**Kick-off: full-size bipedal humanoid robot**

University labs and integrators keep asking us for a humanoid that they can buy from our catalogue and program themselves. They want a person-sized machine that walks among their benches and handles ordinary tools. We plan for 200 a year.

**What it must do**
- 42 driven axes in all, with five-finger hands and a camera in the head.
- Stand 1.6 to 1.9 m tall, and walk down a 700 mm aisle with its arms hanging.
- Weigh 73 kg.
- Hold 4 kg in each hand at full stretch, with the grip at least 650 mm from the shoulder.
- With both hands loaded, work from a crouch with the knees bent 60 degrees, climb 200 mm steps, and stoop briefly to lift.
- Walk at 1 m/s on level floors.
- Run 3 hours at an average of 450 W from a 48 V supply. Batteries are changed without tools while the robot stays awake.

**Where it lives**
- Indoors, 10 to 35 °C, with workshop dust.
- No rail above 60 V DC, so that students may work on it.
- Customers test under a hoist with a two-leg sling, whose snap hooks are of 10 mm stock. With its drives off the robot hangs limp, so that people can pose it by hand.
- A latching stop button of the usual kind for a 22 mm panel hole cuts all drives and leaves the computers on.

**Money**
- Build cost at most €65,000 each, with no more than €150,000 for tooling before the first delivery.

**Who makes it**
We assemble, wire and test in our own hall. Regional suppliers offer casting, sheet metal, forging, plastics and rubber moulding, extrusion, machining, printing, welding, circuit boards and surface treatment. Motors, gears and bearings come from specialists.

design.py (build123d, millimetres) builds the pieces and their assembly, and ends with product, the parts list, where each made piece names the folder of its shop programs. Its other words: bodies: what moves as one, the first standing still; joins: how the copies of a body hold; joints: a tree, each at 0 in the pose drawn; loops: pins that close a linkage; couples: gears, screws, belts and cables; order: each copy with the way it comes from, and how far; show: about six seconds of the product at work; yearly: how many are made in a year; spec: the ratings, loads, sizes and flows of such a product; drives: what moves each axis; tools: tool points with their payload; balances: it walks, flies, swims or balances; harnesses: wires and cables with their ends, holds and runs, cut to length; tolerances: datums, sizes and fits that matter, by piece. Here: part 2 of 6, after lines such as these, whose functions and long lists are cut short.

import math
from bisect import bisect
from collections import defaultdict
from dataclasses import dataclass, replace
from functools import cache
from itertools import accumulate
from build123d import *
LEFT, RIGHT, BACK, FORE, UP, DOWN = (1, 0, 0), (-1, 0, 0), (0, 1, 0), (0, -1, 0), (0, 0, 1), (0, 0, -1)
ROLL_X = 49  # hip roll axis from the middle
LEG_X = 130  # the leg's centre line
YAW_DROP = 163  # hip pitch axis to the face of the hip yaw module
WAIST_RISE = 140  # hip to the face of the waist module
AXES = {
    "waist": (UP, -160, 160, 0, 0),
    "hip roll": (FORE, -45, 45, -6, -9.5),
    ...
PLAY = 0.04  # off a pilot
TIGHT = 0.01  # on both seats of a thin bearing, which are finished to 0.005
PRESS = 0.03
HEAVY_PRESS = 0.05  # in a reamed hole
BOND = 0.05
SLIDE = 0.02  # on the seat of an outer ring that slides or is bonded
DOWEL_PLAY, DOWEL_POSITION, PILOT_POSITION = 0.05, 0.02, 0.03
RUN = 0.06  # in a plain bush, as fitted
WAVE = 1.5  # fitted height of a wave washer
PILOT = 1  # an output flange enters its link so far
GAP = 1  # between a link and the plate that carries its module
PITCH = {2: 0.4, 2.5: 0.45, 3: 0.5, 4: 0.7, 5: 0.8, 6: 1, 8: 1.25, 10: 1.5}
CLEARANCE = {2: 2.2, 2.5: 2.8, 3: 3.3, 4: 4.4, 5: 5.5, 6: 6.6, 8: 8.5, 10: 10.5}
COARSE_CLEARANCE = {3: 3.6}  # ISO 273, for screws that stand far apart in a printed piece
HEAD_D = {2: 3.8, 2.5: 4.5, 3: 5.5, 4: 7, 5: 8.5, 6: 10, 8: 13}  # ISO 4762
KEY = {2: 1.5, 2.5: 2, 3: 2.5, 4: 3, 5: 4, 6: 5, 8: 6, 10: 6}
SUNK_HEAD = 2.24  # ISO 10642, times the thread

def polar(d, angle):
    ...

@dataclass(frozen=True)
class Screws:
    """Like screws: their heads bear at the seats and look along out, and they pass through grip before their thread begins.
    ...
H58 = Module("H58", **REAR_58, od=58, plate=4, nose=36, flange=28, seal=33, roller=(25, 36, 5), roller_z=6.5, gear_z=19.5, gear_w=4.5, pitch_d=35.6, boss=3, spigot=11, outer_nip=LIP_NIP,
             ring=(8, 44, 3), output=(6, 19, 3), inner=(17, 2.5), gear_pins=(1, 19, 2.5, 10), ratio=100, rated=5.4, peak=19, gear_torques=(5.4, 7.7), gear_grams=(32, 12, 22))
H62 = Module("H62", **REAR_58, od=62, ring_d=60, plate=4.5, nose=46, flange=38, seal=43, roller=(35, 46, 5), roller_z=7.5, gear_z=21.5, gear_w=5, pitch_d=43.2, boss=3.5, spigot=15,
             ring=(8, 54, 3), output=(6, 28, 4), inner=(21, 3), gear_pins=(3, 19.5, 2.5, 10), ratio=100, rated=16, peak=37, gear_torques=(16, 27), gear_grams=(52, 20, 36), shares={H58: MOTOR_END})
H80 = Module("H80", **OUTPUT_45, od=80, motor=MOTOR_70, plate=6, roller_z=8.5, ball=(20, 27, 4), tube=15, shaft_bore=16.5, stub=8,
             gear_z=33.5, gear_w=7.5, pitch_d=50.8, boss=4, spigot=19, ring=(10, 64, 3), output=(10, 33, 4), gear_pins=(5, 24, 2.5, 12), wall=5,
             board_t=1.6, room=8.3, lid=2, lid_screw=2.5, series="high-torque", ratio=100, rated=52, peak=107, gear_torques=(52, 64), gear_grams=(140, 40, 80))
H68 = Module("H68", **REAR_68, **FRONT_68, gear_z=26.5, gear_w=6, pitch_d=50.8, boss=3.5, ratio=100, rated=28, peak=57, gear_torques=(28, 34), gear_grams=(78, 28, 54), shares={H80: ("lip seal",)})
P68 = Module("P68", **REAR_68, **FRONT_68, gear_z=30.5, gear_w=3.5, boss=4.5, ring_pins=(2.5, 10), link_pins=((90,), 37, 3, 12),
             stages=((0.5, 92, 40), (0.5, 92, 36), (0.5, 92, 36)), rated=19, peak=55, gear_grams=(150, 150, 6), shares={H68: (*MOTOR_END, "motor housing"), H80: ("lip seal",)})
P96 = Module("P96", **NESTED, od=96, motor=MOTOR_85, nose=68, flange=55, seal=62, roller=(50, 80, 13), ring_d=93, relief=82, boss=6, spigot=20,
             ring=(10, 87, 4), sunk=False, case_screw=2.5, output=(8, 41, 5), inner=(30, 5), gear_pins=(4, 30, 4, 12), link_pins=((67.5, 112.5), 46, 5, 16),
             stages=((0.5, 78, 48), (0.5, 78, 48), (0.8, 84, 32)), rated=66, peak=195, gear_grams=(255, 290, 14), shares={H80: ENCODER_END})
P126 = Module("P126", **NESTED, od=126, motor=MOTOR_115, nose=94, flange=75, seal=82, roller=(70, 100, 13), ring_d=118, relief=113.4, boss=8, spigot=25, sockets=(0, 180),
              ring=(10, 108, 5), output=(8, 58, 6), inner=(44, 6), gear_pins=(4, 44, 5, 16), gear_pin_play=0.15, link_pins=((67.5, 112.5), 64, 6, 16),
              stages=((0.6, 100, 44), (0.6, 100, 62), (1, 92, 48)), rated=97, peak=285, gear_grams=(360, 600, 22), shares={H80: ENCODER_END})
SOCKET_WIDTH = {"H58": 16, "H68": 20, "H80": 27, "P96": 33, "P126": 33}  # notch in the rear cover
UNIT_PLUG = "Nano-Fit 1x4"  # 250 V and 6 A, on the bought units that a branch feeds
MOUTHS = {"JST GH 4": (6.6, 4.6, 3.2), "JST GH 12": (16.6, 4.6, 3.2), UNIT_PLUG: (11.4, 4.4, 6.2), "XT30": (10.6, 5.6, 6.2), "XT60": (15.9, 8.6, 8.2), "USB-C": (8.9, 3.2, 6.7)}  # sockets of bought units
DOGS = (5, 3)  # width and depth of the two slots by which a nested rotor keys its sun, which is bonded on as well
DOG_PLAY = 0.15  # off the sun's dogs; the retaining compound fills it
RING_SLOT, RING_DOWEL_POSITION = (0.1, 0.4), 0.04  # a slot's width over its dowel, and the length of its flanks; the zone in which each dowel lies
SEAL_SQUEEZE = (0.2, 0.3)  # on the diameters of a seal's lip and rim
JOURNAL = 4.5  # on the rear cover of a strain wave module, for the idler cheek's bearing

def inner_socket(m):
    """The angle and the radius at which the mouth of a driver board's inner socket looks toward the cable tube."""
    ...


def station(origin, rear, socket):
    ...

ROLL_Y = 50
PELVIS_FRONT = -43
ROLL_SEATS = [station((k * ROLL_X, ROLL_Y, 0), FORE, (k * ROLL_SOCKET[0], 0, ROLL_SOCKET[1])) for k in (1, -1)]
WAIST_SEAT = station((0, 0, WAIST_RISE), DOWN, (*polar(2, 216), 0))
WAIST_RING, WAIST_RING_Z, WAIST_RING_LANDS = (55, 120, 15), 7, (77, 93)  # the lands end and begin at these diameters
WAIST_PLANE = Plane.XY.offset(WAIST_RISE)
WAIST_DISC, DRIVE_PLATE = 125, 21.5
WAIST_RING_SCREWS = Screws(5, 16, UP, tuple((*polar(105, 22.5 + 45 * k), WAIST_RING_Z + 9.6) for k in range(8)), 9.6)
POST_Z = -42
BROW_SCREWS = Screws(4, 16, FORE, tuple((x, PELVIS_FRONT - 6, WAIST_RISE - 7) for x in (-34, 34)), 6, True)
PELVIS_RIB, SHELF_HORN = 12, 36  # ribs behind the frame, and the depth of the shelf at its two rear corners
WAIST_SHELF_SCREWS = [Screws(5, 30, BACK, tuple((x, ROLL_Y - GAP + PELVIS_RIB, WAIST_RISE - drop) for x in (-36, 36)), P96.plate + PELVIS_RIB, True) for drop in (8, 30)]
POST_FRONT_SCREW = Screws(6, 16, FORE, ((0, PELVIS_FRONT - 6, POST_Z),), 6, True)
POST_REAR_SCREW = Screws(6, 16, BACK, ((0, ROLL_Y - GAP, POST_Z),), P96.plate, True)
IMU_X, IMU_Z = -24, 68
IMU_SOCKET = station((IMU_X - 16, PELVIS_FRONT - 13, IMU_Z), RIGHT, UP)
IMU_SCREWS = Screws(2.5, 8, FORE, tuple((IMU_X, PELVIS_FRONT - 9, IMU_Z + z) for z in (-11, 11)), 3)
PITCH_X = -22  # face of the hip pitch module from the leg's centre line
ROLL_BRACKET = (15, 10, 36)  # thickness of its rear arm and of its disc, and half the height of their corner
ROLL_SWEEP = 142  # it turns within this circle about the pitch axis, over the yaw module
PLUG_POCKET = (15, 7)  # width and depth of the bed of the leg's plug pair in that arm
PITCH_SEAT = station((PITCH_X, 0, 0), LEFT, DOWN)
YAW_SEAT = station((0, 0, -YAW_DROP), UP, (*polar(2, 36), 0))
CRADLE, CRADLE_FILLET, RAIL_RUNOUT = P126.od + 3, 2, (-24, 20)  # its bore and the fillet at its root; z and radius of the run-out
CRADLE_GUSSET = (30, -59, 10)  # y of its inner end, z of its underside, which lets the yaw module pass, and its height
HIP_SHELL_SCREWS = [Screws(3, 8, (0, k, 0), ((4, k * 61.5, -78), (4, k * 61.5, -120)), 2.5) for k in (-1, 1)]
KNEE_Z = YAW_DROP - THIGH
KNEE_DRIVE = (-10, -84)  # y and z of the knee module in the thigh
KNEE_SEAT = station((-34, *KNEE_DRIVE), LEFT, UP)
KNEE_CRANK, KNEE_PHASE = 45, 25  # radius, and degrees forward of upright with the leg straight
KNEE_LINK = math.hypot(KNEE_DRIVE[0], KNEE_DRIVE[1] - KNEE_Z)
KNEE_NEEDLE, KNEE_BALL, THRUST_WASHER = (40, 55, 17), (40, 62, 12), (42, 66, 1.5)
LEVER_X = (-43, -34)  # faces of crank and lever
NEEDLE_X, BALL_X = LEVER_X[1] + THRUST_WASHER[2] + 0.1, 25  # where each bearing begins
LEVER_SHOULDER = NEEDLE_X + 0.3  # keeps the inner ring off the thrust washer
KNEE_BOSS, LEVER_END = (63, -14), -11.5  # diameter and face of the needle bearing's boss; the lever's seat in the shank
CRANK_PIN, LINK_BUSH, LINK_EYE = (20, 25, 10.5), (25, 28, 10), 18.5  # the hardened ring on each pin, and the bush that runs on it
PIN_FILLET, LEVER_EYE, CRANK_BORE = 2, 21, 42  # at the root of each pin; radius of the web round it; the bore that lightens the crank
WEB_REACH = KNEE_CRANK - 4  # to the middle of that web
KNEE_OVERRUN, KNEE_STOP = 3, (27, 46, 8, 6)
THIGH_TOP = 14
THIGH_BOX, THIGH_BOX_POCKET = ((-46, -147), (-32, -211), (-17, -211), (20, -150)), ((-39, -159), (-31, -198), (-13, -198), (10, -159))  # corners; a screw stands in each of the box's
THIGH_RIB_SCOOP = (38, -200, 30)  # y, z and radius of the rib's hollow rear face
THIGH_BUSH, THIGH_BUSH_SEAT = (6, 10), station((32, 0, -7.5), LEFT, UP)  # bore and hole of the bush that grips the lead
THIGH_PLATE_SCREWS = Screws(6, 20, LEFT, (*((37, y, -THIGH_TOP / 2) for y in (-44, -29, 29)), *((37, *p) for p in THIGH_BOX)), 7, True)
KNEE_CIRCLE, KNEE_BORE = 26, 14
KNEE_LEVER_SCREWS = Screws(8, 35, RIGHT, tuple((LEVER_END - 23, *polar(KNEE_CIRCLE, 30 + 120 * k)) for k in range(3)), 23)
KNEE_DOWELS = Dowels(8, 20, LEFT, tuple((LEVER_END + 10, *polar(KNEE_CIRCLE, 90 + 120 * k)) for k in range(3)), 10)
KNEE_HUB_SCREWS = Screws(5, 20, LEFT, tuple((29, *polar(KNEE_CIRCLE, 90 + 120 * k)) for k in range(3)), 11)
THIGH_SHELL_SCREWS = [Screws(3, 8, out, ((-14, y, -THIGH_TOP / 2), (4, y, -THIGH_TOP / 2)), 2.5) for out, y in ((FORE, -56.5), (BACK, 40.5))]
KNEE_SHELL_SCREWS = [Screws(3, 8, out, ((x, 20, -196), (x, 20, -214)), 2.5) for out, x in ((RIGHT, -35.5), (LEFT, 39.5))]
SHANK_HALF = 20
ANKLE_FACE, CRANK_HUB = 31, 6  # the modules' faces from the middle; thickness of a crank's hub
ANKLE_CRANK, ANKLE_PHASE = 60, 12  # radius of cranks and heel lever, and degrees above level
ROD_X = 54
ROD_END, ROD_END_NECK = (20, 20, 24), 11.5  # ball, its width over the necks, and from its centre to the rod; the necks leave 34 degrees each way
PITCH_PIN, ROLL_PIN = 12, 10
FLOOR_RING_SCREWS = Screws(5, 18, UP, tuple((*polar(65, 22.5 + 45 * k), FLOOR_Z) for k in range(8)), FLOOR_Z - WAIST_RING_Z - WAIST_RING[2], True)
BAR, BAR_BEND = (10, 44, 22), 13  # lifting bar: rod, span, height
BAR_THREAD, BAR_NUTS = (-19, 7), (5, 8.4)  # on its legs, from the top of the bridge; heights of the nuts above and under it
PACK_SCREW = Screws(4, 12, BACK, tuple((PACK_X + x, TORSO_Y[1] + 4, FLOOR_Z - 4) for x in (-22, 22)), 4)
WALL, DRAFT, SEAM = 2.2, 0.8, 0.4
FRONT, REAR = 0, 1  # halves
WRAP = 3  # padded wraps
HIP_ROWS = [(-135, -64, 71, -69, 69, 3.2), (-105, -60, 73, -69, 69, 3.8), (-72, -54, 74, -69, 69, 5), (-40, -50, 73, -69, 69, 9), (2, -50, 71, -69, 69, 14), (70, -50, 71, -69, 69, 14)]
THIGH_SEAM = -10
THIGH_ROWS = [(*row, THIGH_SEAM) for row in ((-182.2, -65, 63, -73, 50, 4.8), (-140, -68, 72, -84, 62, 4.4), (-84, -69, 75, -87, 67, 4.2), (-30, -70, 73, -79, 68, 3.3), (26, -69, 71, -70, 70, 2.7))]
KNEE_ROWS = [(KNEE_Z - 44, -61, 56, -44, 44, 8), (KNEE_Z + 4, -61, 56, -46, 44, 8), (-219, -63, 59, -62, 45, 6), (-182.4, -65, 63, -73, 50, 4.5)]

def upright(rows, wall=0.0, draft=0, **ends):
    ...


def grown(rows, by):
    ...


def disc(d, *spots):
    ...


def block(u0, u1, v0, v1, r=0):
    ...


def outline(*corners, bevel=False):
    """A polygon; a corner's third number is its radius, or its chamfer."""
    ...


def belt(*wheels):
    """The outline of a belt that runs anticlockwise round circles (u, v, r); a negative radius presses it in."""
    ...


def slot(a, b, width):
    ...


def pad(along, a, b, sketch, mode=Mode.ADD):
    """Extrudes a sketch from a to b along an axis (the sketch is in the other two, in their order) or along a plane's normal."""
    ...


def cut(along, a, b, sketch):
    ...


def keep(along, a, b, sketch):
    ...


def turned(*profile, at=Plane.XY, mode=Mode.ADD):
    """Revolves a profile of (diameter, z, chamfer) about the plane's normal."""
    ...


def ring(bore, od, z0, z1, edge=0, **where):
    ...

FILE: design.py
def at_seats(screws, *profile, mode=Mode.SUBTRACT):
    tool = turned(*profile, mode=Mode.PRIVATE)
    return add([Plane(origin=s, z_dir=screws.out) * tool for s in screws.seats], mode=mode)


def clear(screws, above=8, through=None):
    """Clearance holes, countersunk or counterbored from above."""
    d, low = (COARSE_CLEARANCE if screws.coarse else CLEARANCE)[screws.size], -(through or screws.grip) - 0.4
    if screws.sunk:
        head = SUNK_HEAD * screws.size
        at_seats(screws, (0, low), (d, low), (d, (d - head) / 2), (head + 0.8, 0.4), (0, 0.4))
    elif above:
        head = math.ceil(2 * HEAD_D[screws.size] + 0.5) / 2
        at_seats(screws, (0, low), (d, low), (d, 0), (head, 0), (head, above), (0, above))
    else:
        at_seats(screws, (0, low), (d, low), (d, 0.4), (0, 0.4))


def tapped(screws, through=0):
    """Tapped holes: through so much metal, or blind with room for the tap."""
    d, p, top = screws.size, PITCH[screws.size], 0.3 - screws.grip
    if through:
        at_seats(screws, (0, -screws.grip - through), (d, -screws.grip - through), (d, top), (0, top))
    else:
        end, core = -screws.length - math.ceil(2 * p), round(d - p, 1)
        at_seats(screws, (0, end - 2 * p - 0.3 * core), (core, end - 2 * p), (core, end), (d, end), (d, top), (0, top))


def reamed(dowels, sliding=False):
    """The blind holes that dowels are pressed or slid into."""
    d, core, end, top = dowels.slide if sliding else dowels.size, dowels.size - 0.2, -dowels.length, 0.3 - dowels.grip
    at_seats(dowels, (0, end - 1 - 0.3 * core), (core, end - 1), (core, end), (d, end), (d, top), (0, top))


def located(dowels, thick, play=DOWEL_PLAY):
    """The holes that take the dowels' free ends."""
    d, low = dowels.size + play, -dowels.grip
    at_seats(dowels, (0, low - 0.3), (d, low - 0.3), (d, low + thick), (0, low + thick))


def module_seat(m, seat, lead_in=True):
    """The pilot bore and the screw holes of the plate that carries a module. Where no tool reaches the mouth, the module's own chamfer leads it in."""
    mouth = [(m.nose, m.face - 0.3), (m.nose + 0.6, m.face)] if lead_in else [(m.nose, m.face)]
    turned((0, GAP - 0.4), (m.nose, GAP - 0.4), *mouth, (0, m.face), at=seat, mode=Mode.SUBTRACT)
    clear(m.mount.on(seat), above=20, through=m.face - m.mount.seats[0][2])


def output_seat(m, seat, thick, way=0, flush=True, width=7):
    """The pilot, screw and dowel holes and cable hole of a link on a module's output; the cable's slot runs so far along the seat's x."""
    turned((0, -thick), (m.cable_hole, -thick), (m.cable_hole, -PILOT), (m.flange + PLAY, -PILOT), (m.flange + PLAY, -0.3), (m.flange + PLAY + 0.6, 0), (0, 0), at=seat, mode=Mode.SUBTRACT)
    clear(m.output_screws(thick, flush).on(seat), above=thick * flush)
    if m.link_dowels:
        located(m.link_dowels.on(seat), thick - PILOT)
    if way:
        cut(seat, -thick, 0, slot((0, 0), (way, 0), width))


def idler_seat(m, seat, thick):
    """The bearing seat of a cheek that runs on a module's rear journal."""
    z, od = m.end + 0.5, m.ball[1] - TIGHT
    turned((0, z), (od + 0.6, z), (od, z + 0.3), (od, z + m.ball[2]), (od - 2, z + m.ball[2]), (od - 2, z + thick), (0, z + thick), at=seat, mode=Mode.SUBTRACT)


def hollow(outer, room, *screw_sets, reach=80):
    """A shell: the outer body less its room, with a counterbored boss down to the frame at each screw."""
    posts = [Solid.make_cylinder(5, reach, Plane(origin=Vector(s) - Vector(k.out) * k.grip, z_dir=k.out)) for k in screw_sets for s in k.seats]
    add(outer)
    add(room.cut(*posts) if posts else room, mode=Mode.SUBTRACT)
    for screws in screw_sets:
        clear(screws, above=reach)


class Moulding:
    """The front or rear half of a shell, drawn along its screws. The mould's cavity forms the holes, its core the room and the windows."""

    def __init__(self, rows, screws, seam=0, wall=WALL, scoop=None, holes=None, windows=None, **ends):
        side, lean = screws.out[1], math.tan(math.radians(DRAFT))
        self.parting, self.windows = Plane(origin=(0, seam + side * SEAM / 2, 0), z_dir=screws.out, x_dir=LEFT), windows
        near, far = self.parting.origin.Y, self.parting.origin.Y + side * 100

        def half(inset):
            low, high = rows[0][0] + SEAM / 2, rows[-1][0] - SEAM / 2 - (inset + 0.4) * ("end" in ends)
            with BuildPart() as part:
                add(upright(rows, inset, DRAFT, side=side, **ends))
                keep("x", -200, 200, outline((near, low), (far, low + 100 * lean), (far, high - 100 * lean), (near, high)))
                if scoop:
                    extrude(Plane.XZ.offset(-seam) * scoop(inset), amount=100, dir=(1.3 * lean, side, 0), mode=Mode.SUBTRACT)
                if inset:
                    at_seats(screws, (0, -screws.grip), (9.4, -screws.grip), (9.4 + 120 * lean, 60), (0, 60))  # bosses
            return part.part

        with BuildPart() as pins:
            low = -screws.grip - 0.4
            at_seats(screws, (0, low), (CLEARANCE[3], low), (CLEARANCE[3], 0), (6, 0), (6 + 120 * lean, 60), (0, 60), mode=Mode.ADD)
            if holes:
                add(holes)
        self.outer, self.room, self.holes = half(0), half(wall), pins.part

    def shell(self):
        with BuildPart() as part:
            add(self.outer)
            for hollow_room in filter(None, (self.room, self.holes, self.windows)):
                add(hollow_room, mode=Mode.SUBTRACT)
        return part.part


def inserts(screws):
    """Holes for M3 heat-set inserts."""
    at_seats(screws, (0, -screws.grip - 6), (4, -screws.grip - 6), (4, 0.3 - screws.grip), (0, 0.3 - screws.grip))


def socket_mouth(plug, plane):
    width, height, depth = MOUTHS[plug]
    cut(plane, -depth, 1, block(-width / 2, width / 2, -height / 2, height / 2, 0.5))


def part_of(whole, along, a, b):
    with BuildPart() as part:
        add(whole)
        keep(along, a, b, block(-600, 600, -600, 600))
    return part.part


def mirrored(piece):
    with BuildPart() as part:
        add(piece)
        mirror(about=Plane.YZ, mode=Mode.REPLACE)
    return part.part


def edges_at(part, axis, *levels):
    """The outer edges of the flat faces at these levels."""
    faces = [f for f in part.faces().filter_by(axis) if any(abs(f.center().dot(axis.direction) - level) < 1e-3 for level in levels)]
    return [e for f in faces for e in f.outer_wire().edges()]


# Pieces of the joint modules


def gear_housing(m):
    roller, skirt, lip, end = m.roller[1] - TIGHT, m.gear_end - 2, m.seal - 1.4, m.gear_z - m.outer_nip
    room = [(roller, end, 0.3)] if m.nested else [(m.roller[1] + 3, end, 0.3), (m.roller[1] + 3, m.roller_end - 0.1), (roller, m.roller_end - 0.1, 0.3)]
    shoulder = [(m.roller[1] - 9, m.roller_z), (m.roller[1] - 10, m.roller_z - 0.5), (lip, m.roller_z - 0.5)] if m.nested else [(lip, m.roller_z)]  # the carrying plate backs it
    with BuildPart() as part:
        turned((m.seal, GAP, 0.3), (m.nose - PLAY, GAP, 0.5), (m.nose - PLAY, m.face), (m.od, m.face, 0.5), (m.od, skirt, 0.3), (m.ring_d, skirt, 0.3), (m.ring_d, end),
               *room, (roller, m.roller_z), *shoulder, (lip, GAP + 3), (m.seal, GAP + 3))
        clear(m.mount)
        clear(m.case_screws, above=m.case_screws.seats[0][2] - m.face)
        if m.ring_dowels:
            reamed(m.ring_dowels)
    return part.part


def output_flange(m):
    bore, seat, end = m.tube + BOND, m.roller[0] + TIGHT, m.roller_end - m.nip
    with BuildPart() as part:
        turned((bore, -PILOT, 0.6), (m.flange, -PILOT, 0.3), (m.flange, m.roller_z), (seat, m.roller_z), (seat, end, 0.3),
               (m.spigot_d, end), (m.spigot_d, m.boss_z + 2, 0.3), (bore, m.boss_z + 2))
        clear(m.gear_screws, above=m.gear_screws.seats[0][2] + PILOT)
        tapped(replace(m.output_screws(PILOT), length=2 * m.output[2] + 1), through=0 if end > 17 else end + PILOT)
        for dowels in filter(None, (m.gear_dowels, m.link_dowels)):
            reamed(dowels)
    return part.part


def bearing_spacer(m):
    od, bore = m.roller[1] + 2.9, m.pitch_d + 1.4
    lip = min(m.roller[1] - 4, bore - 1.2)
    with BuildPart() as part:
        turned((lip, m.roller_end), (od, m.roller_end, 0.3), (od, m.gear_z), (bore, m.gear_z), (bore, m.roller_end + 1), (lip, m.roller_end + 1))
    return part.part


def clamp_disc(m):
    with BuildPart() as part:
        ring(m.spigot + 0.3, m.flange, m.roller_end, m.boss_z)
        clear(m.gear_screws)
        located(m.gear_dowels, m.disc + m.nip, play=DOWEL_PLAY if m.disc > m.gear_dowels.size else 0.3)  # a thick disc keeps the dowels from bending
    return part.part


def cable_tube(m):
    with BuildPart() as part:
        ring(m.tube - 2 * m.tube_wall, m.tube, 2, m.board_z - 0.2)
    return part.part


def cable_guide(m):
    """A funnel, pressed into the driver board: it keeps the lead off the rim of the turning tube, and centres that end of the tube."""
    bore, od, low, top = m.tube - 2 * m.tube_wall - 0.5, m.board_hole + 0.08, m.track_z + 0.3, m.board_z + m.board_t + 0.2
    with BuildPart() as part:
        turned((m.tube + RUN, low), (od + 1.5, low), (od + 1.5, m.board_z), (od, m.board_z), (od, top, 0.3), (od - 1.8, top), (bore + 1, m.board_z + 0.7), (bore, m.board_z + 0.2),
               (bore, m.board_z - 0.1), (m.tube + RUN, m.board_z - 0.1))
    return part.part


def motor_housing(m):
    front, bore, seat = m.gear_end - 1.7, m.motor.od + BOND, m.ball[1] + SLIDE
    if m.nested:
        hub = [(round(m.pitch_d) + 8, m.wall_end), (round(m.pitch_d) + 8, m.gear_end)]
    else:
        hub = [(seat, m.wall_end, 0.3), (seat, m.front_ball_z), (m.ball[1] - 2, m.front_ball_z), (m.ball[1] - 2, m.gear_end)]
    step = [(m.od, m.stack_z), (m.rear.cover_d, m.stack_z + 2)] if m.od > m.rear.cover_d else []
    with BuildPart() as part:
        turned((m.ring_d, front, 0.3), (m.od, front, 0.3), *step, (m.rear.cover_d, m.case_end, 0.3), (bore, m.case_end, 0.3), (bore, m.stack_z), (m.relief, m.stack_z), (m.relief, m.wall_end), *hub, (m.ring_d, m.gear_end))
        for screws in (m.mount, m.case_screws):
            tapped(screws, through=m.wall * (m.ring[1] < m.relief))
        tapped(m.cover_screws)
    return part.part


def rotor_shaft(m, grinding_stock=0):
    seat, collar, hub = m.ball[0] + TIGHT, m.ball[0] + 2, m.motor.bore - BOND
    front, start, end = m.front_ball_z + m.ball[2], m.stack_z - 2, min(m.stack_z + m.motor.stack + 2, m.rear_ball_z - 1)
    rim = (hub + 3, start - 1), (hub + 3, start), (hub, start), (hub, end, 0.5), (collar, end)
    tail = (collar, m.rear_ball_z), (seat + grinding_stock, m.rear_ball_z), (seat + grinding_stock, m.shield_end + 0.7, 0.3), (m.shaft_bore, m.shield_end + 0.7)
    with BuildPart() as part:
        if m.nested:
            web = end - 4
            turned((m.shaft_bore, m.shaft_z), (seat, m.shaft_z), (seat, front), (collar, front), (collar, web), (hub - 5, web), (hub - 5, start - 1), *rim, *tail)
            cut("z", web, end, disc(round((hub - collar) / 2) - 7, *(polar((hub - 5 + collar) / 2, 60 * k) for k in range(6))))  # leaves six spokes
            cut("z", m.shaft_z, m.shaft_z + DOGS[1], block(-collar / 2, collar / 2, -DOGS[0] / 2, DOGS[0] / 2))
        else:
            turned((m.shaft_bore, m.shaft_z), (seat, m.shaft_z, 0.3), (seat, front), (collar, front), (collar, start - 1), *rim, *tail)
    return part.part


def bearing_shield(m):
    od, seat, hub_z = m.motor.od, m.ball[1] + SLIDE, m.rear_ball_z + 0.3
    hub, lip = m.ball[1] + 5, (m.ball[0] + m.ball[1]) / 2
    with BuildPart() as part:
        turned((seat, hub_z, 0.3), (hub, hub_z, 0.3), (hub, m.shield_z), (od, m.shield_z, 0.3), (od, m.case_end), (m.cover_d, m.case_end, 0.3), (m.cover_d, m.case_end + 2, 0.3),
               (od - 2.5 - PLAY, m.case_end + 2), (od - 2.5 - PLAY, m.board_z, 0.3), (od - 15, m.board_z), (od - 15, m.shield_end),
               (lip, m.shield_end), (lip, m.shield_end - 0.8), (seat, m.shield_end - 0.8))
        clear(m.cover_screws)
        tapped(m.board_screws, through=m.board_z - m.shield_z)
        cut("z", m.shield_z, m.board_z, disc(m.motor.lead + 2.2, *m.leads))
    return part.part


def rear_cover(m):
    bore, foot, inside = m.motor.od - 2.5, m.case_end + 2, m.end - m.lid
    if m.nested:
        middle = [(0, m.end), (0, inside)]
    else:
        journal = m.ball[0] + TIGHT
        middle = [(journal + 2, m.end), (journal + 2, m.end + 0.5), (journal, m.end + 0.5), (journal, m.end + JOURNAL, 0.3), (m.tube, m.end + JOURNAL, 0.5), (m.tube, inside, 0.5)]
    with BuildPart() as part:
        turned((bore, foot, 0.3), (m.cover_d, foot, 0.3), (m.cover_d, m.end, 1), *middle, (bore, inside))
        for angle in m.sockets:
            half = SOCKET_WIDTH[m.name] / 2
            cut(Plane.XY.rotated((0, 0, angle)), foot, m.end, block(bore / 2 - 6, m.cover_d, -half, half, 3))
        for x, y, z in m.cover_screws.seats:
            cut("z", z, m.end, slot((x, y), (1.3 * x, 1.3 * y), HEAD_D[m.lid_screw] + 0.7))
        clear(m.cover_screws, above=0)
    return part.part


def driver_board(m):
    with BuildPart() as part:
        ring(m.board_hole, m.board_d, 0, m.board_t)
        cut("z", 0, m.board_t, disc(2.2, *(s[:2] for s in m.board_screws.seats)))
        cut("z", 0, m.board_t, disc(m.motor.lead + 0.2, *m.leads))
    return part.part


def stator(m):
    k, z = m.motor, m.stack_z
    tall, outer, inner = (k.length - k.stack) / 2, k.od - 2 * k.rim, k.gap_d + 2.6
    top = z + k.stack + tall
    with BuildPart() as part:
        turned((k.gap_d, z), (inner, z), (inner, z - tall, 1), (outer, z - tall, 1), (outer, z), (k.od, z), (k.od, z + k.stack), (outer, z + k.stack),
               (outer, top, 1), (inner, top, 0.5), (inner, z + k.stack), (k.gap_d, z + k.stack))
        with Locations((0, 0, top)):
            with PolarLocations((outer + inner) / 4, k.slots, 90 + 180 / k.slots if k.slots == 18 else 97.5 + 5):
                Box((outer - inner) / 2 + 1, 0.8, tall * 1.5, mode=Mode.SUBTRACT)  # between the coils
        pad("z", top - 1, m.board_z + m.board_t + 0.8, disc(k.lead, *m.leads))  # phase leads, soldered into the driver board
    return part.part


def magnet_rotor(m):
    with BuildPart() as part:
        ring(m.motor.bore, m.motor.gap_d - 1.2, m.stack_z - 2, m.stack_z + m.motor.stack + 2)
    return part.part


def gear_ring(m):
    """The circular spline, or the ring gears of the three planetary stages. Bought gear sets are drawn without their teeth"""
    bore = m.pitch_d + 0.1
    with BuildPart() as part:
        ring(bore, m.ring_d - PLAY, m.gear_z, m.gear_end)
        if m.planetary:
            ring(m.roller[1] - 4, m.roller[1] - 0.2, m.roller_end, m.gear_z)
            ring(bore, m.roller[1] - 0.2, m.roller_end + 1, m.gear_end)
            for x, y, _ in m.ring_dowels.seats:
                cut(station((x, y, 0), UP, (x, y, 0)), m.gear_z, m.gear_end, slot((-RING_SLOT[1] / 2, 0), (RING_SLOT[1] / 2, 0), m.ring_dowels.size + RING_SLOT[0]))
        if m.nested:
            barrel, nose, small, seat, z = round(m.pitch_d) + 7, m.motor.bore - 7, m.first_pitch_d + 0.1, m.ball[1] + SLIDE, m.front_ball_z
            turned((bore, m.gear_end), (barrel, m.gear_end), (barrel, m.wall_end, 0.5), (nose, m.wall_end), (nose, z + 1, 0.5), (seat + 6, z + 1), (seat + 6, z + m.ball[2]), (seat, z + m.ball[2], 0.3), (seat, z),
                   (m.ball[1] - 3, z), (m.ball[1] - 3, z - 1), (small, z - 1), (small, m.wall_end - 1.5), (bore, m.wall_end - 1.5))
        cut("z", m.gear_z, m.gear_end, disc(CLEARANCE[m.ring[2]], *m.ring_spots))
    return part.part


def gear_output(m):
    """The flexspline, or the three carriers with their planets and two suns, drawn as one"""
    d, z, boss = m.pitch_d - 0.2, m.boss_z, m.inner[0] + 2 * m.inner[1] + 1
    with BuildPart() as part:
        if m.planetary:
            end = m.front_ball_z - 1.5
            back = [(d, m.wall_end - 2), (m.first_pitch_d - 0.2, m.wall_end - 2), (m.first_pitch_d - 0.2, end)] if m.nested else [(d, end)]
            turned((m.spigot, z), (m.flange, z), (m.flange, m.roller_end + 2), (d, m.roller_end + 2), *back, (m.sun_d + 0.2, end, 0.5), (m.sun_d + 0.2, m.shaft_z - 2), (m.spigot, m.shaft_z - 2))
        else:
            turned((m.spigot, z), (boss, z), (boss, z + 0.3), (d, z + 0.3, 1), (d, m.gear_end - 0.4), (d - 1.2, m.gear_end - 0.4), (d - 1.2, z + 0.9, 0.7), (boss, z + 0.9), (boss, z + m.boss), (m.spigot, z + m.boss))
        tapped(m.gear_screws, through=m.boss + 2)
        located(m.gear_dowels, m.gear_dowels.grip + 1, play=m.gear_pin_play)
    return part.part


def gear_input(m):
    """The wave generator, or the first sun. Its hub stops on the rotor's front bearing."""
    bore, d, hub, end = m.ball[0] + (BOND if m.nested else TIGHT - PRESS), m.sun_d if m.planetary else m.pitch_d - 1.6, m.ball[0] + 2, m.front_ball_z - 1.5
    with BuildPart() as part:
        turned((bore, m.shaft_z), (d, m.shaft_z), (d, end), (hub, end), (hub, m.front_ball_z), (bore, m.front_ball_z, 0.3))
        if m.nested:
            ring(m.shaft_bore, d, m.shaft_z - 1.5, m.shaft_z)
            half = (DOGS[0] - DOG_PLAY) / 2
            for u in (m.shaft_bore / 2, -m.shaft_bore / 2 - 3):
                pad("z", m.shaft_z, m.shaft_z + DOGS[1] - 0.2, block(u + 0.1, u + 2.9, -half, half))
    return part.part


def lip_seal(m):
    lip, rim = m.flange - SEAL_SQUEEZE[0], m.seal + SEAL_SQUEEZE[1]
    with BuildPart() as part:
        turned((m.seal - 2, GAP + 3), (rim, GAP + 3), (rim, GAP), (m.flange + 1, GAP), (lip, GAP + 2.4), (m.flange + 1, GAP + 2.4), (m.flange + 2, GAP + 1), (m.seal - 2, GAP + 1))
    return part.part


def rotor_encoder_ring(m):
    """A non-magnetic dish with a track of the motor's 20 poles round its rim, level with the output's ring, which turns within it. Its chip lies over the track's inner edge."""
    bore, hub, low, track = m.ball[0] + BOND, m.ball[0] + 2, m.shield_end + 0.25, m.tracks[1]
    with BuildPart() as part:
        turned((bore, m.wave_z), (hub, m.wave_z), (hub, low), (track + 4, low), (track + 4, m.track_z), (track, m.track_z), (track, low + 0.5), (bore, low + 0.5))
    return part.part


def output_encoder_ring(m):
    """Magnetised across its diameter. Its chip lies just outside its rim."""
    with BuildPart() as part:
        ring(m.tube + SLIDE, m.output_magnet_d, m.track_z - 1, m.track_z)
    return part.part


# Standard parts. Bearings are two rings without rollers and seals; a row of balls is a ridge on the inner ring


def raceway(bore, od, width, balls, play=0):
    d = bore + 0.42 * (od - bore) + play
    return (d, 0), *[(d, 0.3 * width), (d + 0.2 * (od - bore), width / 2), (d, 0.7 * width)] * balls, (d, width)


def inner_ring(bore, od, width, balls=False):
    with BuildPart() as part:
        turned((bore, 0, 0.2), *raceway(bore, od, width, balls), (bore, width, 0.2))
    return part.part


def outer_ring(bore, od, width, balls=False):
    with BuildPart() as part:
        turned((od, 0, 0.2), (od, width, 0.2), *raceway(bore, od, width, balls, 0.1)[::-1])
    return part.part


def wave_washer(bore, od):
    """For the outer ring of a bearing of these sizes. It has three waves and a gap, and clings in the bearing's seat."""
    inside, top, t = (bore + od) / 2, WAVE + 0.2, 0.2 if od < 25 else 0.3
    half = [(od, 0, 0), (0.38 * inside, 0, 2), (0.06 * inside, top - t, 2)]
    under = [*half, *((-u, z, r) for u, z, r in half[::-1])]
    with BuildPart() as wave:
        ring(inside, od + SLIDE + PRESS, -1, top + 1)
        keep("z", -1, top + 1, outline((0, 0), polar(3 * od, 120), polar(3 * od, 240)))
        keep("x", -od, 0, outline(*under, *((u, z + t, r) for u, z, r in under[::-1])))
    with BuildPart() as part:
        with PolarLocations(0, 3):
            add(wave.part)
        cut("z", -1, top + 1, block(0, od, -0.5, 0.5))
    return part.part


def dowel_pin(size, length):
    with BuildPart() as part:
        ring(0, size + TIGHT, -length, 0, 0.12 * size)
    return part.part


def hex_socket(across, top, depth):
    cut("z", top - depth, top, outline(*(polar(across / math.cos(math.pi / 6), 60 * k) for k in range(6))))


def cap_screw(size, length):
    with BuildPart() as part:
        turned((0, -length), (size, -length), (size, 0), (HEAD_D[size], 0), (HEAD_D[size], size), (0, size))
        hex_socket(KEY[size], size, 0.55 * size)
    return part.part


def countersunk_screw(size, length):
    with BuildPart() as part:
        turned((0, -length), (size, -length), (size, (1 - SUNK_HEAD) * size / 2), (SUNK_HEAD * size, 0), (0, 0))
        hex_socket({3: 2, 4: 2.5, 5: 3, 6: 4}[size], 0, 0.55 * size)
    return part.part


def shoulder_screw(d, length, size, thread):
    with BuildPart() as part:
        turned((0, -thread), (size, -thread, 0.5), (size, 0), (d - PLAY, 0), (d - PLAY, length), (d + 6, length), (d + 6, length + 3, 0.5), (0, length + 3))
        hex_socket(KEY[size] - 1, length + 3, 3)
    return part.part


def flanged_bush(bore, length, play):
    """Its bore is E10 once it is pressed in."""
    with BuildPart() as part:
        turned((bore + play, -1, 0.3), (bore + 8, -1), (bore + 8, 0), (bore + 2 + HEAVY_PRESS, 0), (bore + 2 + HEAVY_PRESS, length, 0.3), (bore + play, length, 0.3))
    return part.part


def make_set_screw():
    with BuildPart() as part:
        ring(0, PIN_SCREW.size, -PIN_SCREW.length, 0)
        hex_socket(PIN_SCREW.size / 2, 0, 3)
    return part.part


def make_ankle_roll_pin():
    return shoulder_screw(ROLL_PIN, 10.2, 8, 8)


def make_ankle_pitch_bush():
    return flanged_bush(PITCH_PIN, 6, RUN)


def make_ankle_roll_bush():
    return flanged_bush(ROLL_PIN, 8, RUN / 2)


def make_knee_link_bush():
    bore, od, length = LINK_BUSH
    with BuildPart() as part:
        ring(bore + RUN, od + HEAVY_PRESS, 0, length, 0.3)
    return part.part


def make_knee_pin_ring():
    bore, od, length = CRANK_PIN
    with BuildPart() as part:
        turned((bore, -length, PIN_FILLET), (od, -length), (od, 0, 0.5), (bore, 0, 0.5))
    return part.part


def make_knee_thrust_washer():
    bore, od, thick = THRUST_WASHER
    with BuildPart() as part:
        ring(bore, od, 0, thick)
    return part.part


def make_heat_set_insert():
    with BuildPart() as part:
        ring(3, 4, -4, 0)
    return part.part


def make_tie_mount():
    with BuildPart() as part:
        pad("z", 0, 1.2, block(-6, 6, -6, 6, 1.5))
        pad("x", -2.5, 2.5, outline((-5, 1), (5, 1), (3.5, 4), (-3.5, 4)))
        cut("x", -3, 3, block(-1.8, 1.8, 1.2, 2.8))
    return part.part


def make_cable_clip():
    with BuildPart() as part:
        pad("z", 0, 0.8, block(-5, 5, -4.3, 4.3, 1))
        pad("x", -2.5, 2.5, outline((-4.3, 0), (4.3, 0), (4.3, 6.8, 2), (-4.3, 6.8, 2)))
        cut("x", -3, 3, disc(CLIP_BORE, (0, CLIP_RISE)))
        cut("x", -3, 3, block(-1.1, 1.1, CLIP_RISE, 8))
    return part.part


def cable_bush(bore, hole):
    with BuildPart() as part:
        turned((bore, 0, 1), (hole + 0.2, 0, 0.5), (hole + 0.2, 5), (hole + 3, 5), (hole + 3, 6), (bore, 6, 1))
    return part.part


def make_cable_bush():
    return cable_bush(3.5, 12)


def make_waist_cable_bush():
    return cable_bush(9, H80.tube)


def make_thigh_cable_bush():
    return cable_bush(*THIGH_BUSH)


def nut(size, corners, height):
    with BuildPart() as part:
        pad("z", 0, height, outline(*(polar(corners, 60 * k) for k in range(6))))
        cut("z", 0, height, disc(size))
    return part.part


def make_lock_nut():
    return nut(8, 15, 4)


def make_thin_bar_nut():
    return nut(BAR[0], 18.5, BAR_NUTS[0])


def make_bar_nut():
    return nut(BAR[0], 18.5, BAR_NUTS[1])


def make_thumb_screw():
    """DIN 464, drawn without its knurl"""
    with BuildPart() as part:
        turned((0, -PACK_SCREW.length), (PACK_SCREW.size, -PACK_SCREW.length, 0.4), (PACK_SCREW.size, 0), (8, 0), (8, 6), (16, 6, 0.4), (16, 9.5, 0.4), (0, 9.5))
    return part.part


def make_rod_end_eye():
    with BuildPart() as part:
        pad("x", -3.5, 3.5, disc(26))
        turned((0, -38), (8, -38, 0.6), (8, -17), (6.6, -14), (6.6, -11), (0, -11))
        Sphere(ROD_END[0] / 2 + 0.05, rotation=(0, 90, 0), mode=Mode.SUBTRACT)
    return part.part


def make_rod_end_ball():
    with BuildPart() as part:
        Sphere(ROD_END[0] / 2)
        ring(0, ROD_END_NECK, -ROD_END[1] / 2, ROD_END[1] / 2)
        cut("z", -20, 20, disc(8.1))
    return part.part


def make_h58_gear_housing():
    return gear_housing(H58)


def make_h58_motor_housing():
    return motor_housing(H58)


def make_h58_bearing_shield():
    return bearing_shield(H58)


def make_h58_rear_cover():
    return rear_cover(H58)


def make_h58_output_flange():
    return output_flange(H58)


def make_h58_rotor_shaft():
    return rotor_shaft(H58)


def make_h58_bearing_spacer():
    return bearing_spacer(H58)


def make_h58_clamp_disc():
    return clamp_disc(H58)


def make_h58_cable_tube():
    return cable_tube(H58)


def make_h58_cable_guide():
    return cable_guide(H58)


def make_h58_driver_board():
    return driver_board(H58)


def make_h62_gear_housing():
    return gear_housing(H62)


def make_h62_motor_housing():
    return motor_housing(H62)


def make_h62_output_flange():
    return output_flange(H62)


def make_h62_bearing_spacer():
    return bearing_spacer(H62)


def make_h62_clamp_disc():
    return clamp_disc(H62)


def make_h62_cable_tube():
    return cable_tube(H62)


def make_h68_gear_housing():
    return gear_housing(H68)


def make_h68_motor_housing():
    return motor_housing(H68)


def make_h68_bearing_shield():
    return bearing_shield(H68)


def make_h68_rear_cover():
    return rear_cover(H68)


def make_h68_output_flange():
    return output_flange(H68)


def make_h68_rotor_shaft():
    return rotor_shaft(H68)


def make_h68_bearing_spacer():
    return bearing_spacer(H68)


def make_h68_clamp_disc():
    return clamp_disc(H68)


def make_h68_cable_tube():
    return cable_tube(H68)


def make_h68_cable_guide():
    return cable_guide(H68)


def make_h68_driver_board():
    return driver_board(H68)


def make_p68_gear_housing():
    return gear_housing(P68)


def make_p68_output_flange():
    return output_flange(P68)


def make_p68_cable_tube():
    return cable_tube(P68)


def make_h80_gear_housing():
    return gear_housing(H80)


def make_h80_motor_housing():
    return motor_housing(H80)


def make_h80_bearing_shield():
    return bearing_shield(H80)


def make_h80_rear_cover():
    return rear_cover(H80)


def make_h80_output_flange():
    return output_flange(H80)


def make_h80_rotor_shaft():
    return rotor_shaft(H80)


def make_h80_bearing_spacer():
    return bearing_spacer(H80)


def make_h80_clamp_disc():
    return clamp_disc(H80)


def make_h80_cable_tube():
    return cable_tube(H80)


def make_h80_cable_guide():
    return cable_guide(H80)


def make_h80_driver_board():
    return driver_board(H80)


def make_waist_driver_board():
    return driver_board(H80)


def make_shoulder_roll_driver_board():
    return driver_board(H80)


def make_elbow_driver_board():
    return driver_board(H68)


def make_p96_gear_housing():
    return gear_housing(P96)


def make_p96_motor_housing():
    return motor_housing(P96)


def make_p96_bearing_shield():
    return bearing_shield(P96)


def make_p96_rear_cover():
    return rear_cover(P96)


def make_p96_output_flange():
    return output_flange(P96)


def make_p96_rotor_shaft():
    return rotor_shaft(P96)


def make_p96_cable_tube():
    return cable_tube(P96)


def make_p96_driver_board():
    return driver_board(P96)


def make_p126_gear_housing():
    return gear_housing(P126)


def make_p126_motor_housing():
    return motor_housing(P126)


def make_p126_bearing_shield():
    return bearing_shield(P126)


def make_p126_rear_cover():
    return rear_cover(P126)


def make_p126_output_flange():
    return output_flange(P126)


def make_p126_rotor_shaft():
    return rotor_shaft(P126)


def make_p126_cable_tube():
    return cable_tube(P126)


def make_p126_driver_board():
    return driver_board(P126)


# Pelvis


def make_pelvis_frame():
    back, top = ROLL_Y - GAP, WAIST_RISE - GAP
    front, r = back - P96.plate, P96.od / 2 + 0.3
    with BuildPart() as part:
        pad("y", front, back, belt((ROLL_X, 0, r), (56, 62, -12), (44, top, 0), (-44, top, 0), (-56, 62, -12), (-ROLL_X, 0, r), (0, POST_Z, 11)))
        half = [(13, -30, 4), (13, 20, 5.5), (43, 52, 6), (43, top), (29, top), (29, 56, 14)]
        pad("y", back, back + PELVIS_RIB, outline(*half, *((-p[0], *p[1:]) for p in half[::-1])))
        for seat in ROLL_SEATS:
            module_seat(P96, seat)
        for screws in WAIST_SHELF_SCREWS:
            clear(screws)
        clear(POST_REAR_SCREW)
    return part.part

def make_waist_shelf():
    """Its disc lies on top of the frame, and its one flat rear face is screwed to the frame's front."""
    back, top = ROLL_Y - P96.face, WAIST_RISE - GAP
    with BuildPart() as part:
        pad("z", top - 12, top, outline((-44, back), (-62, 20, 20), (-62, PELVIS_FRONT, 20), (62, PELVIS_FRONT, 20), (62, 20, 20), (44, back)))
        for x in (-44, 22):
            pad("z", top - SHELF_HORN, top - 12, block(x, x + 22, 14, back))
        cut("z", top - SHELF_HORN, top - H80.plate, disc(H80.od + 1))
        land, pilot, lip = WAIST_RING_LANDS[1], WAIST_RING[1] + PLAY, WAIST_RING_Z + 3
        turned((land, -GAP), (WAIST_DISC, -GAP), (WAIST_DISC, lip), (pilot, lip, 0.3), (pilot, WAIST_RING_Z), (land, WAIST_RING_Z), at=WAIST_PLANE)
        tapped(WAIST_RING_SCREWS.on(WAIST_PLANE))
        module_seat(H80, WAIST_SEAT)
        tapped(BROW_SCREWS)
        for screws in WAIST_SHELF_SCREWS:
            tapped(screws)
    return part.part


def make_waist_bearing_inner_ring():
    with BuildPart() as part:
        ring(WAIST_RING[0], sum(WAIST_RING_LANDS) / 2, WAIST_RING_Z, WAIST_RING_Z + WAIST_RING[2], 0.6)
        tapped(FLOOR_RING_SCREWS, through=WAIST_RING[2])
    return part.part


def make_waist_bearing_outer_ring():
    with BuildPart() as part:
        ring(sum(WAIST_RING_LANDS) / 2 + 0.1, WAIST_RING[1], WAIST_RING_Z, WAIST_RING_Z + WAIST_RING[2], 0.6)
        clear(WAIST_RING_SCREWS)
    return part.part


def make_pelvis_front():
    top, y = WAIST_RISE - GAP, PELVIS_FRONT
    half = [(30, -63, -10), (52, -62, 4), (ROLL_X, 0, 47.5), (72, 61, -16), (44, 78, 10), (52, 102, -12), (40, top, 0)]
    with BuildPart() as part:
        pad("y", y - 6, y, belt(*half, *((-p[0], *p[1:]) for p in half[::-1])))
        cut("y", y - 6, y - 3, disc(82, (ROLL_X, 0), (-ROLL_X, 0)))
        cut("y", y - 6, y, disc(20, *((k * ROLL_X + u, v) for k in (1, -1) for u, v in (polar(52, 60 * i) for i in range(6)))))
        clear(BROW_SCREWS)
        clear(POST_FRONT_SCREW)
        tapped(IMU_SCREWS, through=6)
    return part.part


def make_pelvis_post():
    with BuildPart() as part:
        ring(0, 14, PELVIS_FRONT, ROLL_Y - P96.face, 0.5, at=station((0, 0, POST_Z), BACK, LEFT))
        tapped(POST_FRONT_SCREW)
        tapped(POST_REAR_SCREW)
    return part.part


def make_inertial_unit():
    y = PELVIS_FRONT - 6
    with BuildPart() as part:
        pad("y", y - 13, y, block(IMU_X - 16, IMU_X + 16, IMU_Z - 7, IMU_Z + 7, 2))
        pad("y", y - 3, y, slot(*((x, z) for x, _, z in IMU_SCREWS.seats), 7))
        socket_mouth(UNIT_PLUG, IMU_SOCKET)
        clear(IMU_SCREWS, above=0)
    return part.part


# Hip

ROLL_OUT = station((0, ROLL_Y, 0), FORE, LEFT)
PITCH_OUT = station((LEG_X - ROLL_X + PITCH_X, 0, 0), LEFT, BACK)
# A clip grips the leg's lead on each side of the hip pitch joint: on the driver board under the cover, and in the bracket's groove under the flange
CLIP_BORE, CLIP_RISE = 5.8, 3.9
GROOVE_X = PITCH_OUT.origin.X - ROLL_BRACKET[1] + 1.1
BOARD_CLIP = station((*polar(34, inner_socket(P126)[0]), P126.board_z + P126.board_t), UP, (*polar(2, inner_socket(P126)[0]), 0))
GROOVE_CLIP = station((GROOVE_X, 21, 0), LEFT, BACK)


def make_hip_roll_bracket():
    arm, thick, half = ROLL_BRACKET
    x, y = PITCH_OUT.origin.X, ROLL_Y + arm
    with BuildPart() as part:
        pad("x", x - thick, x, belt((0, 0, 48), (ROLL_Y - 1, -half, 0), (y, -half, 0), (y, half, 0), (ROLL_Y - 1, half, 0)))
        pad("y", ROLL_Y, y, belt((0, 0, 32), (x - thick, -half, 0), (x - thick, half, 0)))
        keep("x", -40, x, disc(ROLL_SWEEP))
        output_seat(P96, ROLL_OUT, arm)
        output_seat(P126, PITCH_OUT, thick)
        cut("x", GROOVE_X, x, slot((0, 0), (32, 0), 9))  # the lead's groove, which the flange covers
        cut("y", 32, y, disc(7.5, (x - thick / 2, 0)))
        cut("y", y - PLUG_POCKET[1], y, slot((0, 0), (x, 0), PLUG_POCKET[0]))
    return part.part


def make_hip_frame():
    x, low = PITCH_X + GAP, GAP - YAW_DROP
    face, floor = x + P126.plate, low + P96.plate
    tip, under, height = CRADLE_GUSSET
    with BuildPart() as part:
        pad("x", x, 24, belt((0, 0, P126.od / 2), (-59, -70, 0), (-59, low, 0), (59, low, 0), (59, -70, 0)))
        keep("y", -70, 70, outline((x, 70), (x, low), (24, low), (24, -66, 20), (face, *RAIL_RUNOUT), (face, 70)))
        cut("x", x, face, block(-50, 50, low - 20, -62, 8.5))
        cut("x", face, 24, block(-50, 50, low - 20, under, 8.5) + block(-tip, tip, under, 0))
        cut("x", face + height, 24, block(-50, 50, low, 0))
        revolve(outline((face, 0), (face, CRADLE / 2, CRADLE_FILLET), (24, CRADLE / 2), (24, 0)), Axis.X, mode=Mode.SUBTRACT)
        pad("z", low, floor, belt((0, 0, 48.5), (24, 50, 0), (x, 50, 0), (0, 0, 48.5), (x, -50, 0), (24, -50, 0)))
        for y in (-50, 47):
            pad("x", x, 24, block(y, y + 3, floor, floor + 2))
        cut("x", x, 24, disc(12.6, (-47, floor + 6.3), (47, floor + 6.3)))  # reliefs, so that the module lies flat
        module_seat(P126, PITCH_SEAT)
        module_seat(P96, YAW_SEAT, False)
        module_seat(P96, YAW_SEAT.rotated((0, 0, -72)), False)  # serves the right leg too
        for screws in HIP_SHELL_SCREWS:
            tapped(screws, through=9)
    return part.part


def hip_moulding(half):
    inboard = lambda by: outline((-8 + by, 90), (-90, 90), (-90, -113 - 1.5 * by), (-8 + by, -20 - 0.4 * by, 30))
    with BuildPart() as windows:
        pad("x", -90, PITCH_X + 0.6, disc(ROLL_SWEEP + 2))
        pad("x", PITCH_X, 0, belt((0, 0, 64), (-60, -78, 0), (60, -78, 0)))
        pad("x", 0, 90, disc(P126.od + 0.6))
    return Moulding(HIP_ROWS, HIP_SHELL_SCREWS[half], scoop=inboard, windows=windows.part, end=(67, "y"))


def make_left_hip_front_shell():
    return hip_moulding(FRONT).shell()


def make_left_hip_rear_shell():
    return hip_moulding(REAR).shell()


# Thigh and knee

YAW_OUT = station((0, 0, 0), UP, LEFT)
KNEE_OUT = station((KNEE_SEAT.origin.X, 0, 0), LEFT, UP)
LEVER_PLANE = Plane.XY.rotated((KNEE_PHASE, 0, 0))
PIN_END = LEVER_X[0] - CRANK_PIN[2]
PIN_CAP = Screws(4, 10, UP, ((0, 0, 3),), 3, True)
PIN_CAP_PLANE = station((PIN_END, 0, KNEE_CRANK), RIGHT, UP)


def crank_pin():
    """The stub for the link's hardened ring, in one piece with its crank or lever."""
    d = CRANK_PIN[0] + PRESS
    ring(0, d, -CRANK_PIN[2], 0, at=PIN_CAP_PLANE)
    fillet([e for e in edges().filter_by(GeomType.CIRCLE) if abs(2 * e.radius - d) < 1e-3 and e.center().X > PIN_END + 1], PIN_FILLET)
    tapped(PIN_CAP.on(PIN_CAP_PLANE))


def knee_bearing_seat(bearing, x0, x1):
    """From the shoulder at x0 to the mouth at x1."""
    way = math.copysign(1, x1 - x0)
    od, lip = bearing[1] - TIGHT, bearing[1] - 4
    turned((0, x0 - 4 * way), (lip, x0 - 4 * way), (lip, x0), (od, x0), (od, x1 - 0.5 * way), (od + 1, x1), (0, x1), at=station((0, 0, KNEE_Z), LEFT, UP), mode=Mode.SUBTRACT)


def thigh_rib(room=0):
    y, z, r = THIGH_RIB_SCOOP
    return belt((*THIGH_BOX[1], 7 + room), (0, KNEE_Z, KNEE_BOSS[0] / 2 + room), (y, z, room - r), (*THIGH_BOX_POCKET[-1], 7 + room))


def rib_relief():
    """Room in the shank for the thigh's boss and rib, at both ends of the knee's range."""
    for angle in AXES["knee"][1:3]:
        cut("x", -40, KNEE_BOSS[1] + 0.5, Rot(0, 0, -angle) * Pos(0, -KNEE_Z) * thigh_rib(1))


def thigh_pocket():
    return belt(*((*p, 6.5) for p in THIGH_BOX_POCKET))


def knee_stop(face):
    start, end, thick, height = KNEE_STOP
    hub = THRUST_WASHER[1] / 2
    flank = KNEE_PHASE - KNEE_OVERRUN + math.degrees(math.asin((hub - LEVER_EYE) / WEB_REACH))
    pad("x", face - height, face, Pos(0, KNEE_Z) * Rot(0, 0, flank) * block(hub, hub + thick, start, end, 1.5))


def make_left_thigh_frame():
    with BuildPart() as part:
        pad("x", -33, -26, belt((38, 0, 0), (-54, 0, 0), (-54, -THIGH_TOP, 0), (*KNEE_DRIVE, 63), (-161, -225, -120), (0, KNEE_Z, 38), (150, -195, -120), (*KNEE_DRIVE, 63), (38, -THIGH_TOP, 0)))
        pad("x", -26, 30, block(-54, 38, -THIGH_TOP, 0))
        pad("x", -26, 30, belt(*((*p, 7) for p in THIGH_BOX), (*KNEE_DRIVE, -P126.od / 2 - 1)))
        pad("x", -26, KNEE_BOSS[1], thigh_rib())
        knee_stop(LEVER_X[1] + GAP)
        cut("x", -26, 30, thigh_pocket())
        cut("x", -33, NEEDLE_X, disc(THRUST_WASHER[1] + 0.2, (0, KNEE_Z)))
        knee_bearing_seat(KNEE_NEEDLE, NEEDLE_X + KNEE_NEEDLE[2], NEEDLE_X)
        module_seat(P126, KNEE_SEAT)
        output_seat(P96, YAW_OUT, THIGH_TOP, way=40, flush=False, width=9)
        tapped(THIGH_PLATE_SCREWS)
        tapped(KNEE_SHELL_SCREWS[0], through=7)
        for screws in THIGH_SHELL_SCREWS:
            tapped(screws)
    return part.part


def make_left_thigh_plate():
    with BuildPart() as part:
        pad("x", 30, 37, belt((33, -5, 5), (-49, -5, 5), (*KNEE_DRIVE, 71), (-162, -220, -120), (0, KNEE_Z, 38), (152, -200, -120), (*KNEE_DRIVE, 71)))
        pad("x", BALL_X - 2, 30, disc(72, (0, KNEE_Z)))
        cut("x", 30, 37, disc(P126.od + 0.6, KNEE_DRIVE))
        cut(THIGH_BUSH_SEAT, -2, 5, disc(THIGH_BUSH[1]))
        cut("x", 30, 37, thigh_pocket())
        knee_bearing_seat(KNEE_BALL, BALL_X, 37)
        clear(THIGH_PLATE_SCREWS)
        tapped(KNEE_SHELL_SCREWS[1], through=7)
    return part.part


def make_knee_crank():
    with BuildPart() as part:
        pad("x", *LEVER_X, belt((0, 0, 40), (0, WEB_REACH, LEVER_EYE)))
        output_seat(P126, KNEE_OUT, 9)
        cut("x", *LEVER_X, disc(CRANK_BORE))
        crank_pin()
    return part.part


def make_knee_lever():
    with BuildPart() as part:
        pad("x", *LEVER_X, belt((0, 0, THRUST_WASHER[1] / 2), (0, WEB_REACH, LEVER_EYE)))
        pad("x", LEVER_X[1], LEVER_SHOULDER, disc(THRUST_WASHER[0] - 0.2))
        pad("x", NEEDLE_X, LEVER_END, disc(KNEE_NEEDLE[0] + TIGHT))
        clear(KNEE_LEVER_SCREWS, above=12)
        reamed(KNEE_DOWELS)
        crank_pin()
    return part.part


def make_knee_link():
    with BuildPart() as part:
        pad("z", 0, 10, belt((0, 0, LINK_EYE), (38, -48, -40), (KNEE_LINK - 38, -48, -40), (KNEE_LINK, 0, LINK_EYE), (KNEE_LINK - 38, 48, -40), (38, 48, -40)))
        cut("z", 0, 10, disc(LINK_BUSH[1], (0, 0), (KNEE_LINK, 0)))
    return part.part


def make_knee_pin_cap():
    with BuildPart() as part:
        ring(0, LINK_BUSH[1] + 2, 0, PIN_CAP.grip)
        clear(PIN_CAP)
    return part.part


def make_knee_hub():
    seat = KNEE_BALL[0] + TIGHT
    with BuildPart() as part:
        turned((KNEE_BORE, SHANK_HALF - 2, 1), (seat, SHANK_HALF - 2, 0.5), (seat, 37), (46, 37), (46, 40, 0.5), (KNEE_BORE, 40, 1), at=Plane.YZ)
        clear(KNEE_HUB_SCREWS, above=12)
    return part.part


def knee_pit(mode=Mode.SUBTRACT):
    """Room at the back of the thigh for the folded shank."""
    pad("y", 8, 120, outline((-26.5, -400), (26.5, -400), (26.5, -190), (34, -160), (34, -104, 20), (-34, -104, 20), (-34, -160), (-26.5, -190)), mode)


def thigh_moulding(half):
    with BuildPart() as pit:
        knee_pit(Mode.ADD)
    return Moulding(THIGH_ROWS, THIGH_SHELL_SCREWS[half], THIGH_SEAM, holes=pit.part if half == REAR else None)


def make_left_thigh_front_shell():
    return thigh_moulding(FRONT).shell()


def make_left_thigh_rear_shell():
    return thigh_moulding(REAR).shell()


@cache
def knee_shell():
    ends = dict(start=(44, "y"))
    with BuildPart() as part:
        hollow(upright(KNEE_ROWS, **ends), upright(KNEE_ROWS, WALL, **ends), *KNEE_SHELL_SCREWS)
        knee_pit()
        cut("y", -100, 10, block(-26.5, 26.5, -400, KNEE_Z + 32, 20))
        cut("x", -58.4, -33, belt((0, KNEE_Z, THRUST_WASHER[1] / 2), *((u, KNEE_Z + v, LINK_EYE + 1.5) for u, v in (polar(2 * KNEE_CRANK, a) for a in range(115, 256, 20)))))  # the lever's sweep
        cut("x", -54.2, -33, slot((-48, KNEE_Z + 20), (-48, KNEE_Z + 38), 18))
    return part.part


def make_left_knee_inner_shell():
    return part_of(knee_shell(), "x", -200, 5.8)


def make_left_knee_outer_shell():
    return part_of(knee_shell(), "x", 6.2, 200)


def make_left_thigh_wrap():
    with BuildPart() as part:
        add(upright(grown(THIGH_ROWS, WRAP), draft=DRAFT))
        keep("y", -120, 120, outline((-90, -181), (90, -181), (90, -34), (-90, -6)))
        add(upright(grown(THIGH_ROWS, 0.1), draft=DRAFT), mode=Mode.SUBTRACT)
        cut("y", -120, -40, belt((-38, -98, 4), (6, -112, 13), (44, -122, 4), (6, -112, 13)))
        knee_pit()
    return part.part


# Shank, ankle and foot

CRANK_OUT = station((ANKLE_FACE, 0, 0), RIGHT, FORE)
# The screws of the rod ends are class 12.9, tightened to 32 N m: 20 kN clamp each ball on steel
CRANK_SCREW = Screws(8, 30, LEFT, ((ROD_X + ROD_END[1] / 2, ANKLE_CRANK, 0),), ROD_END[1])
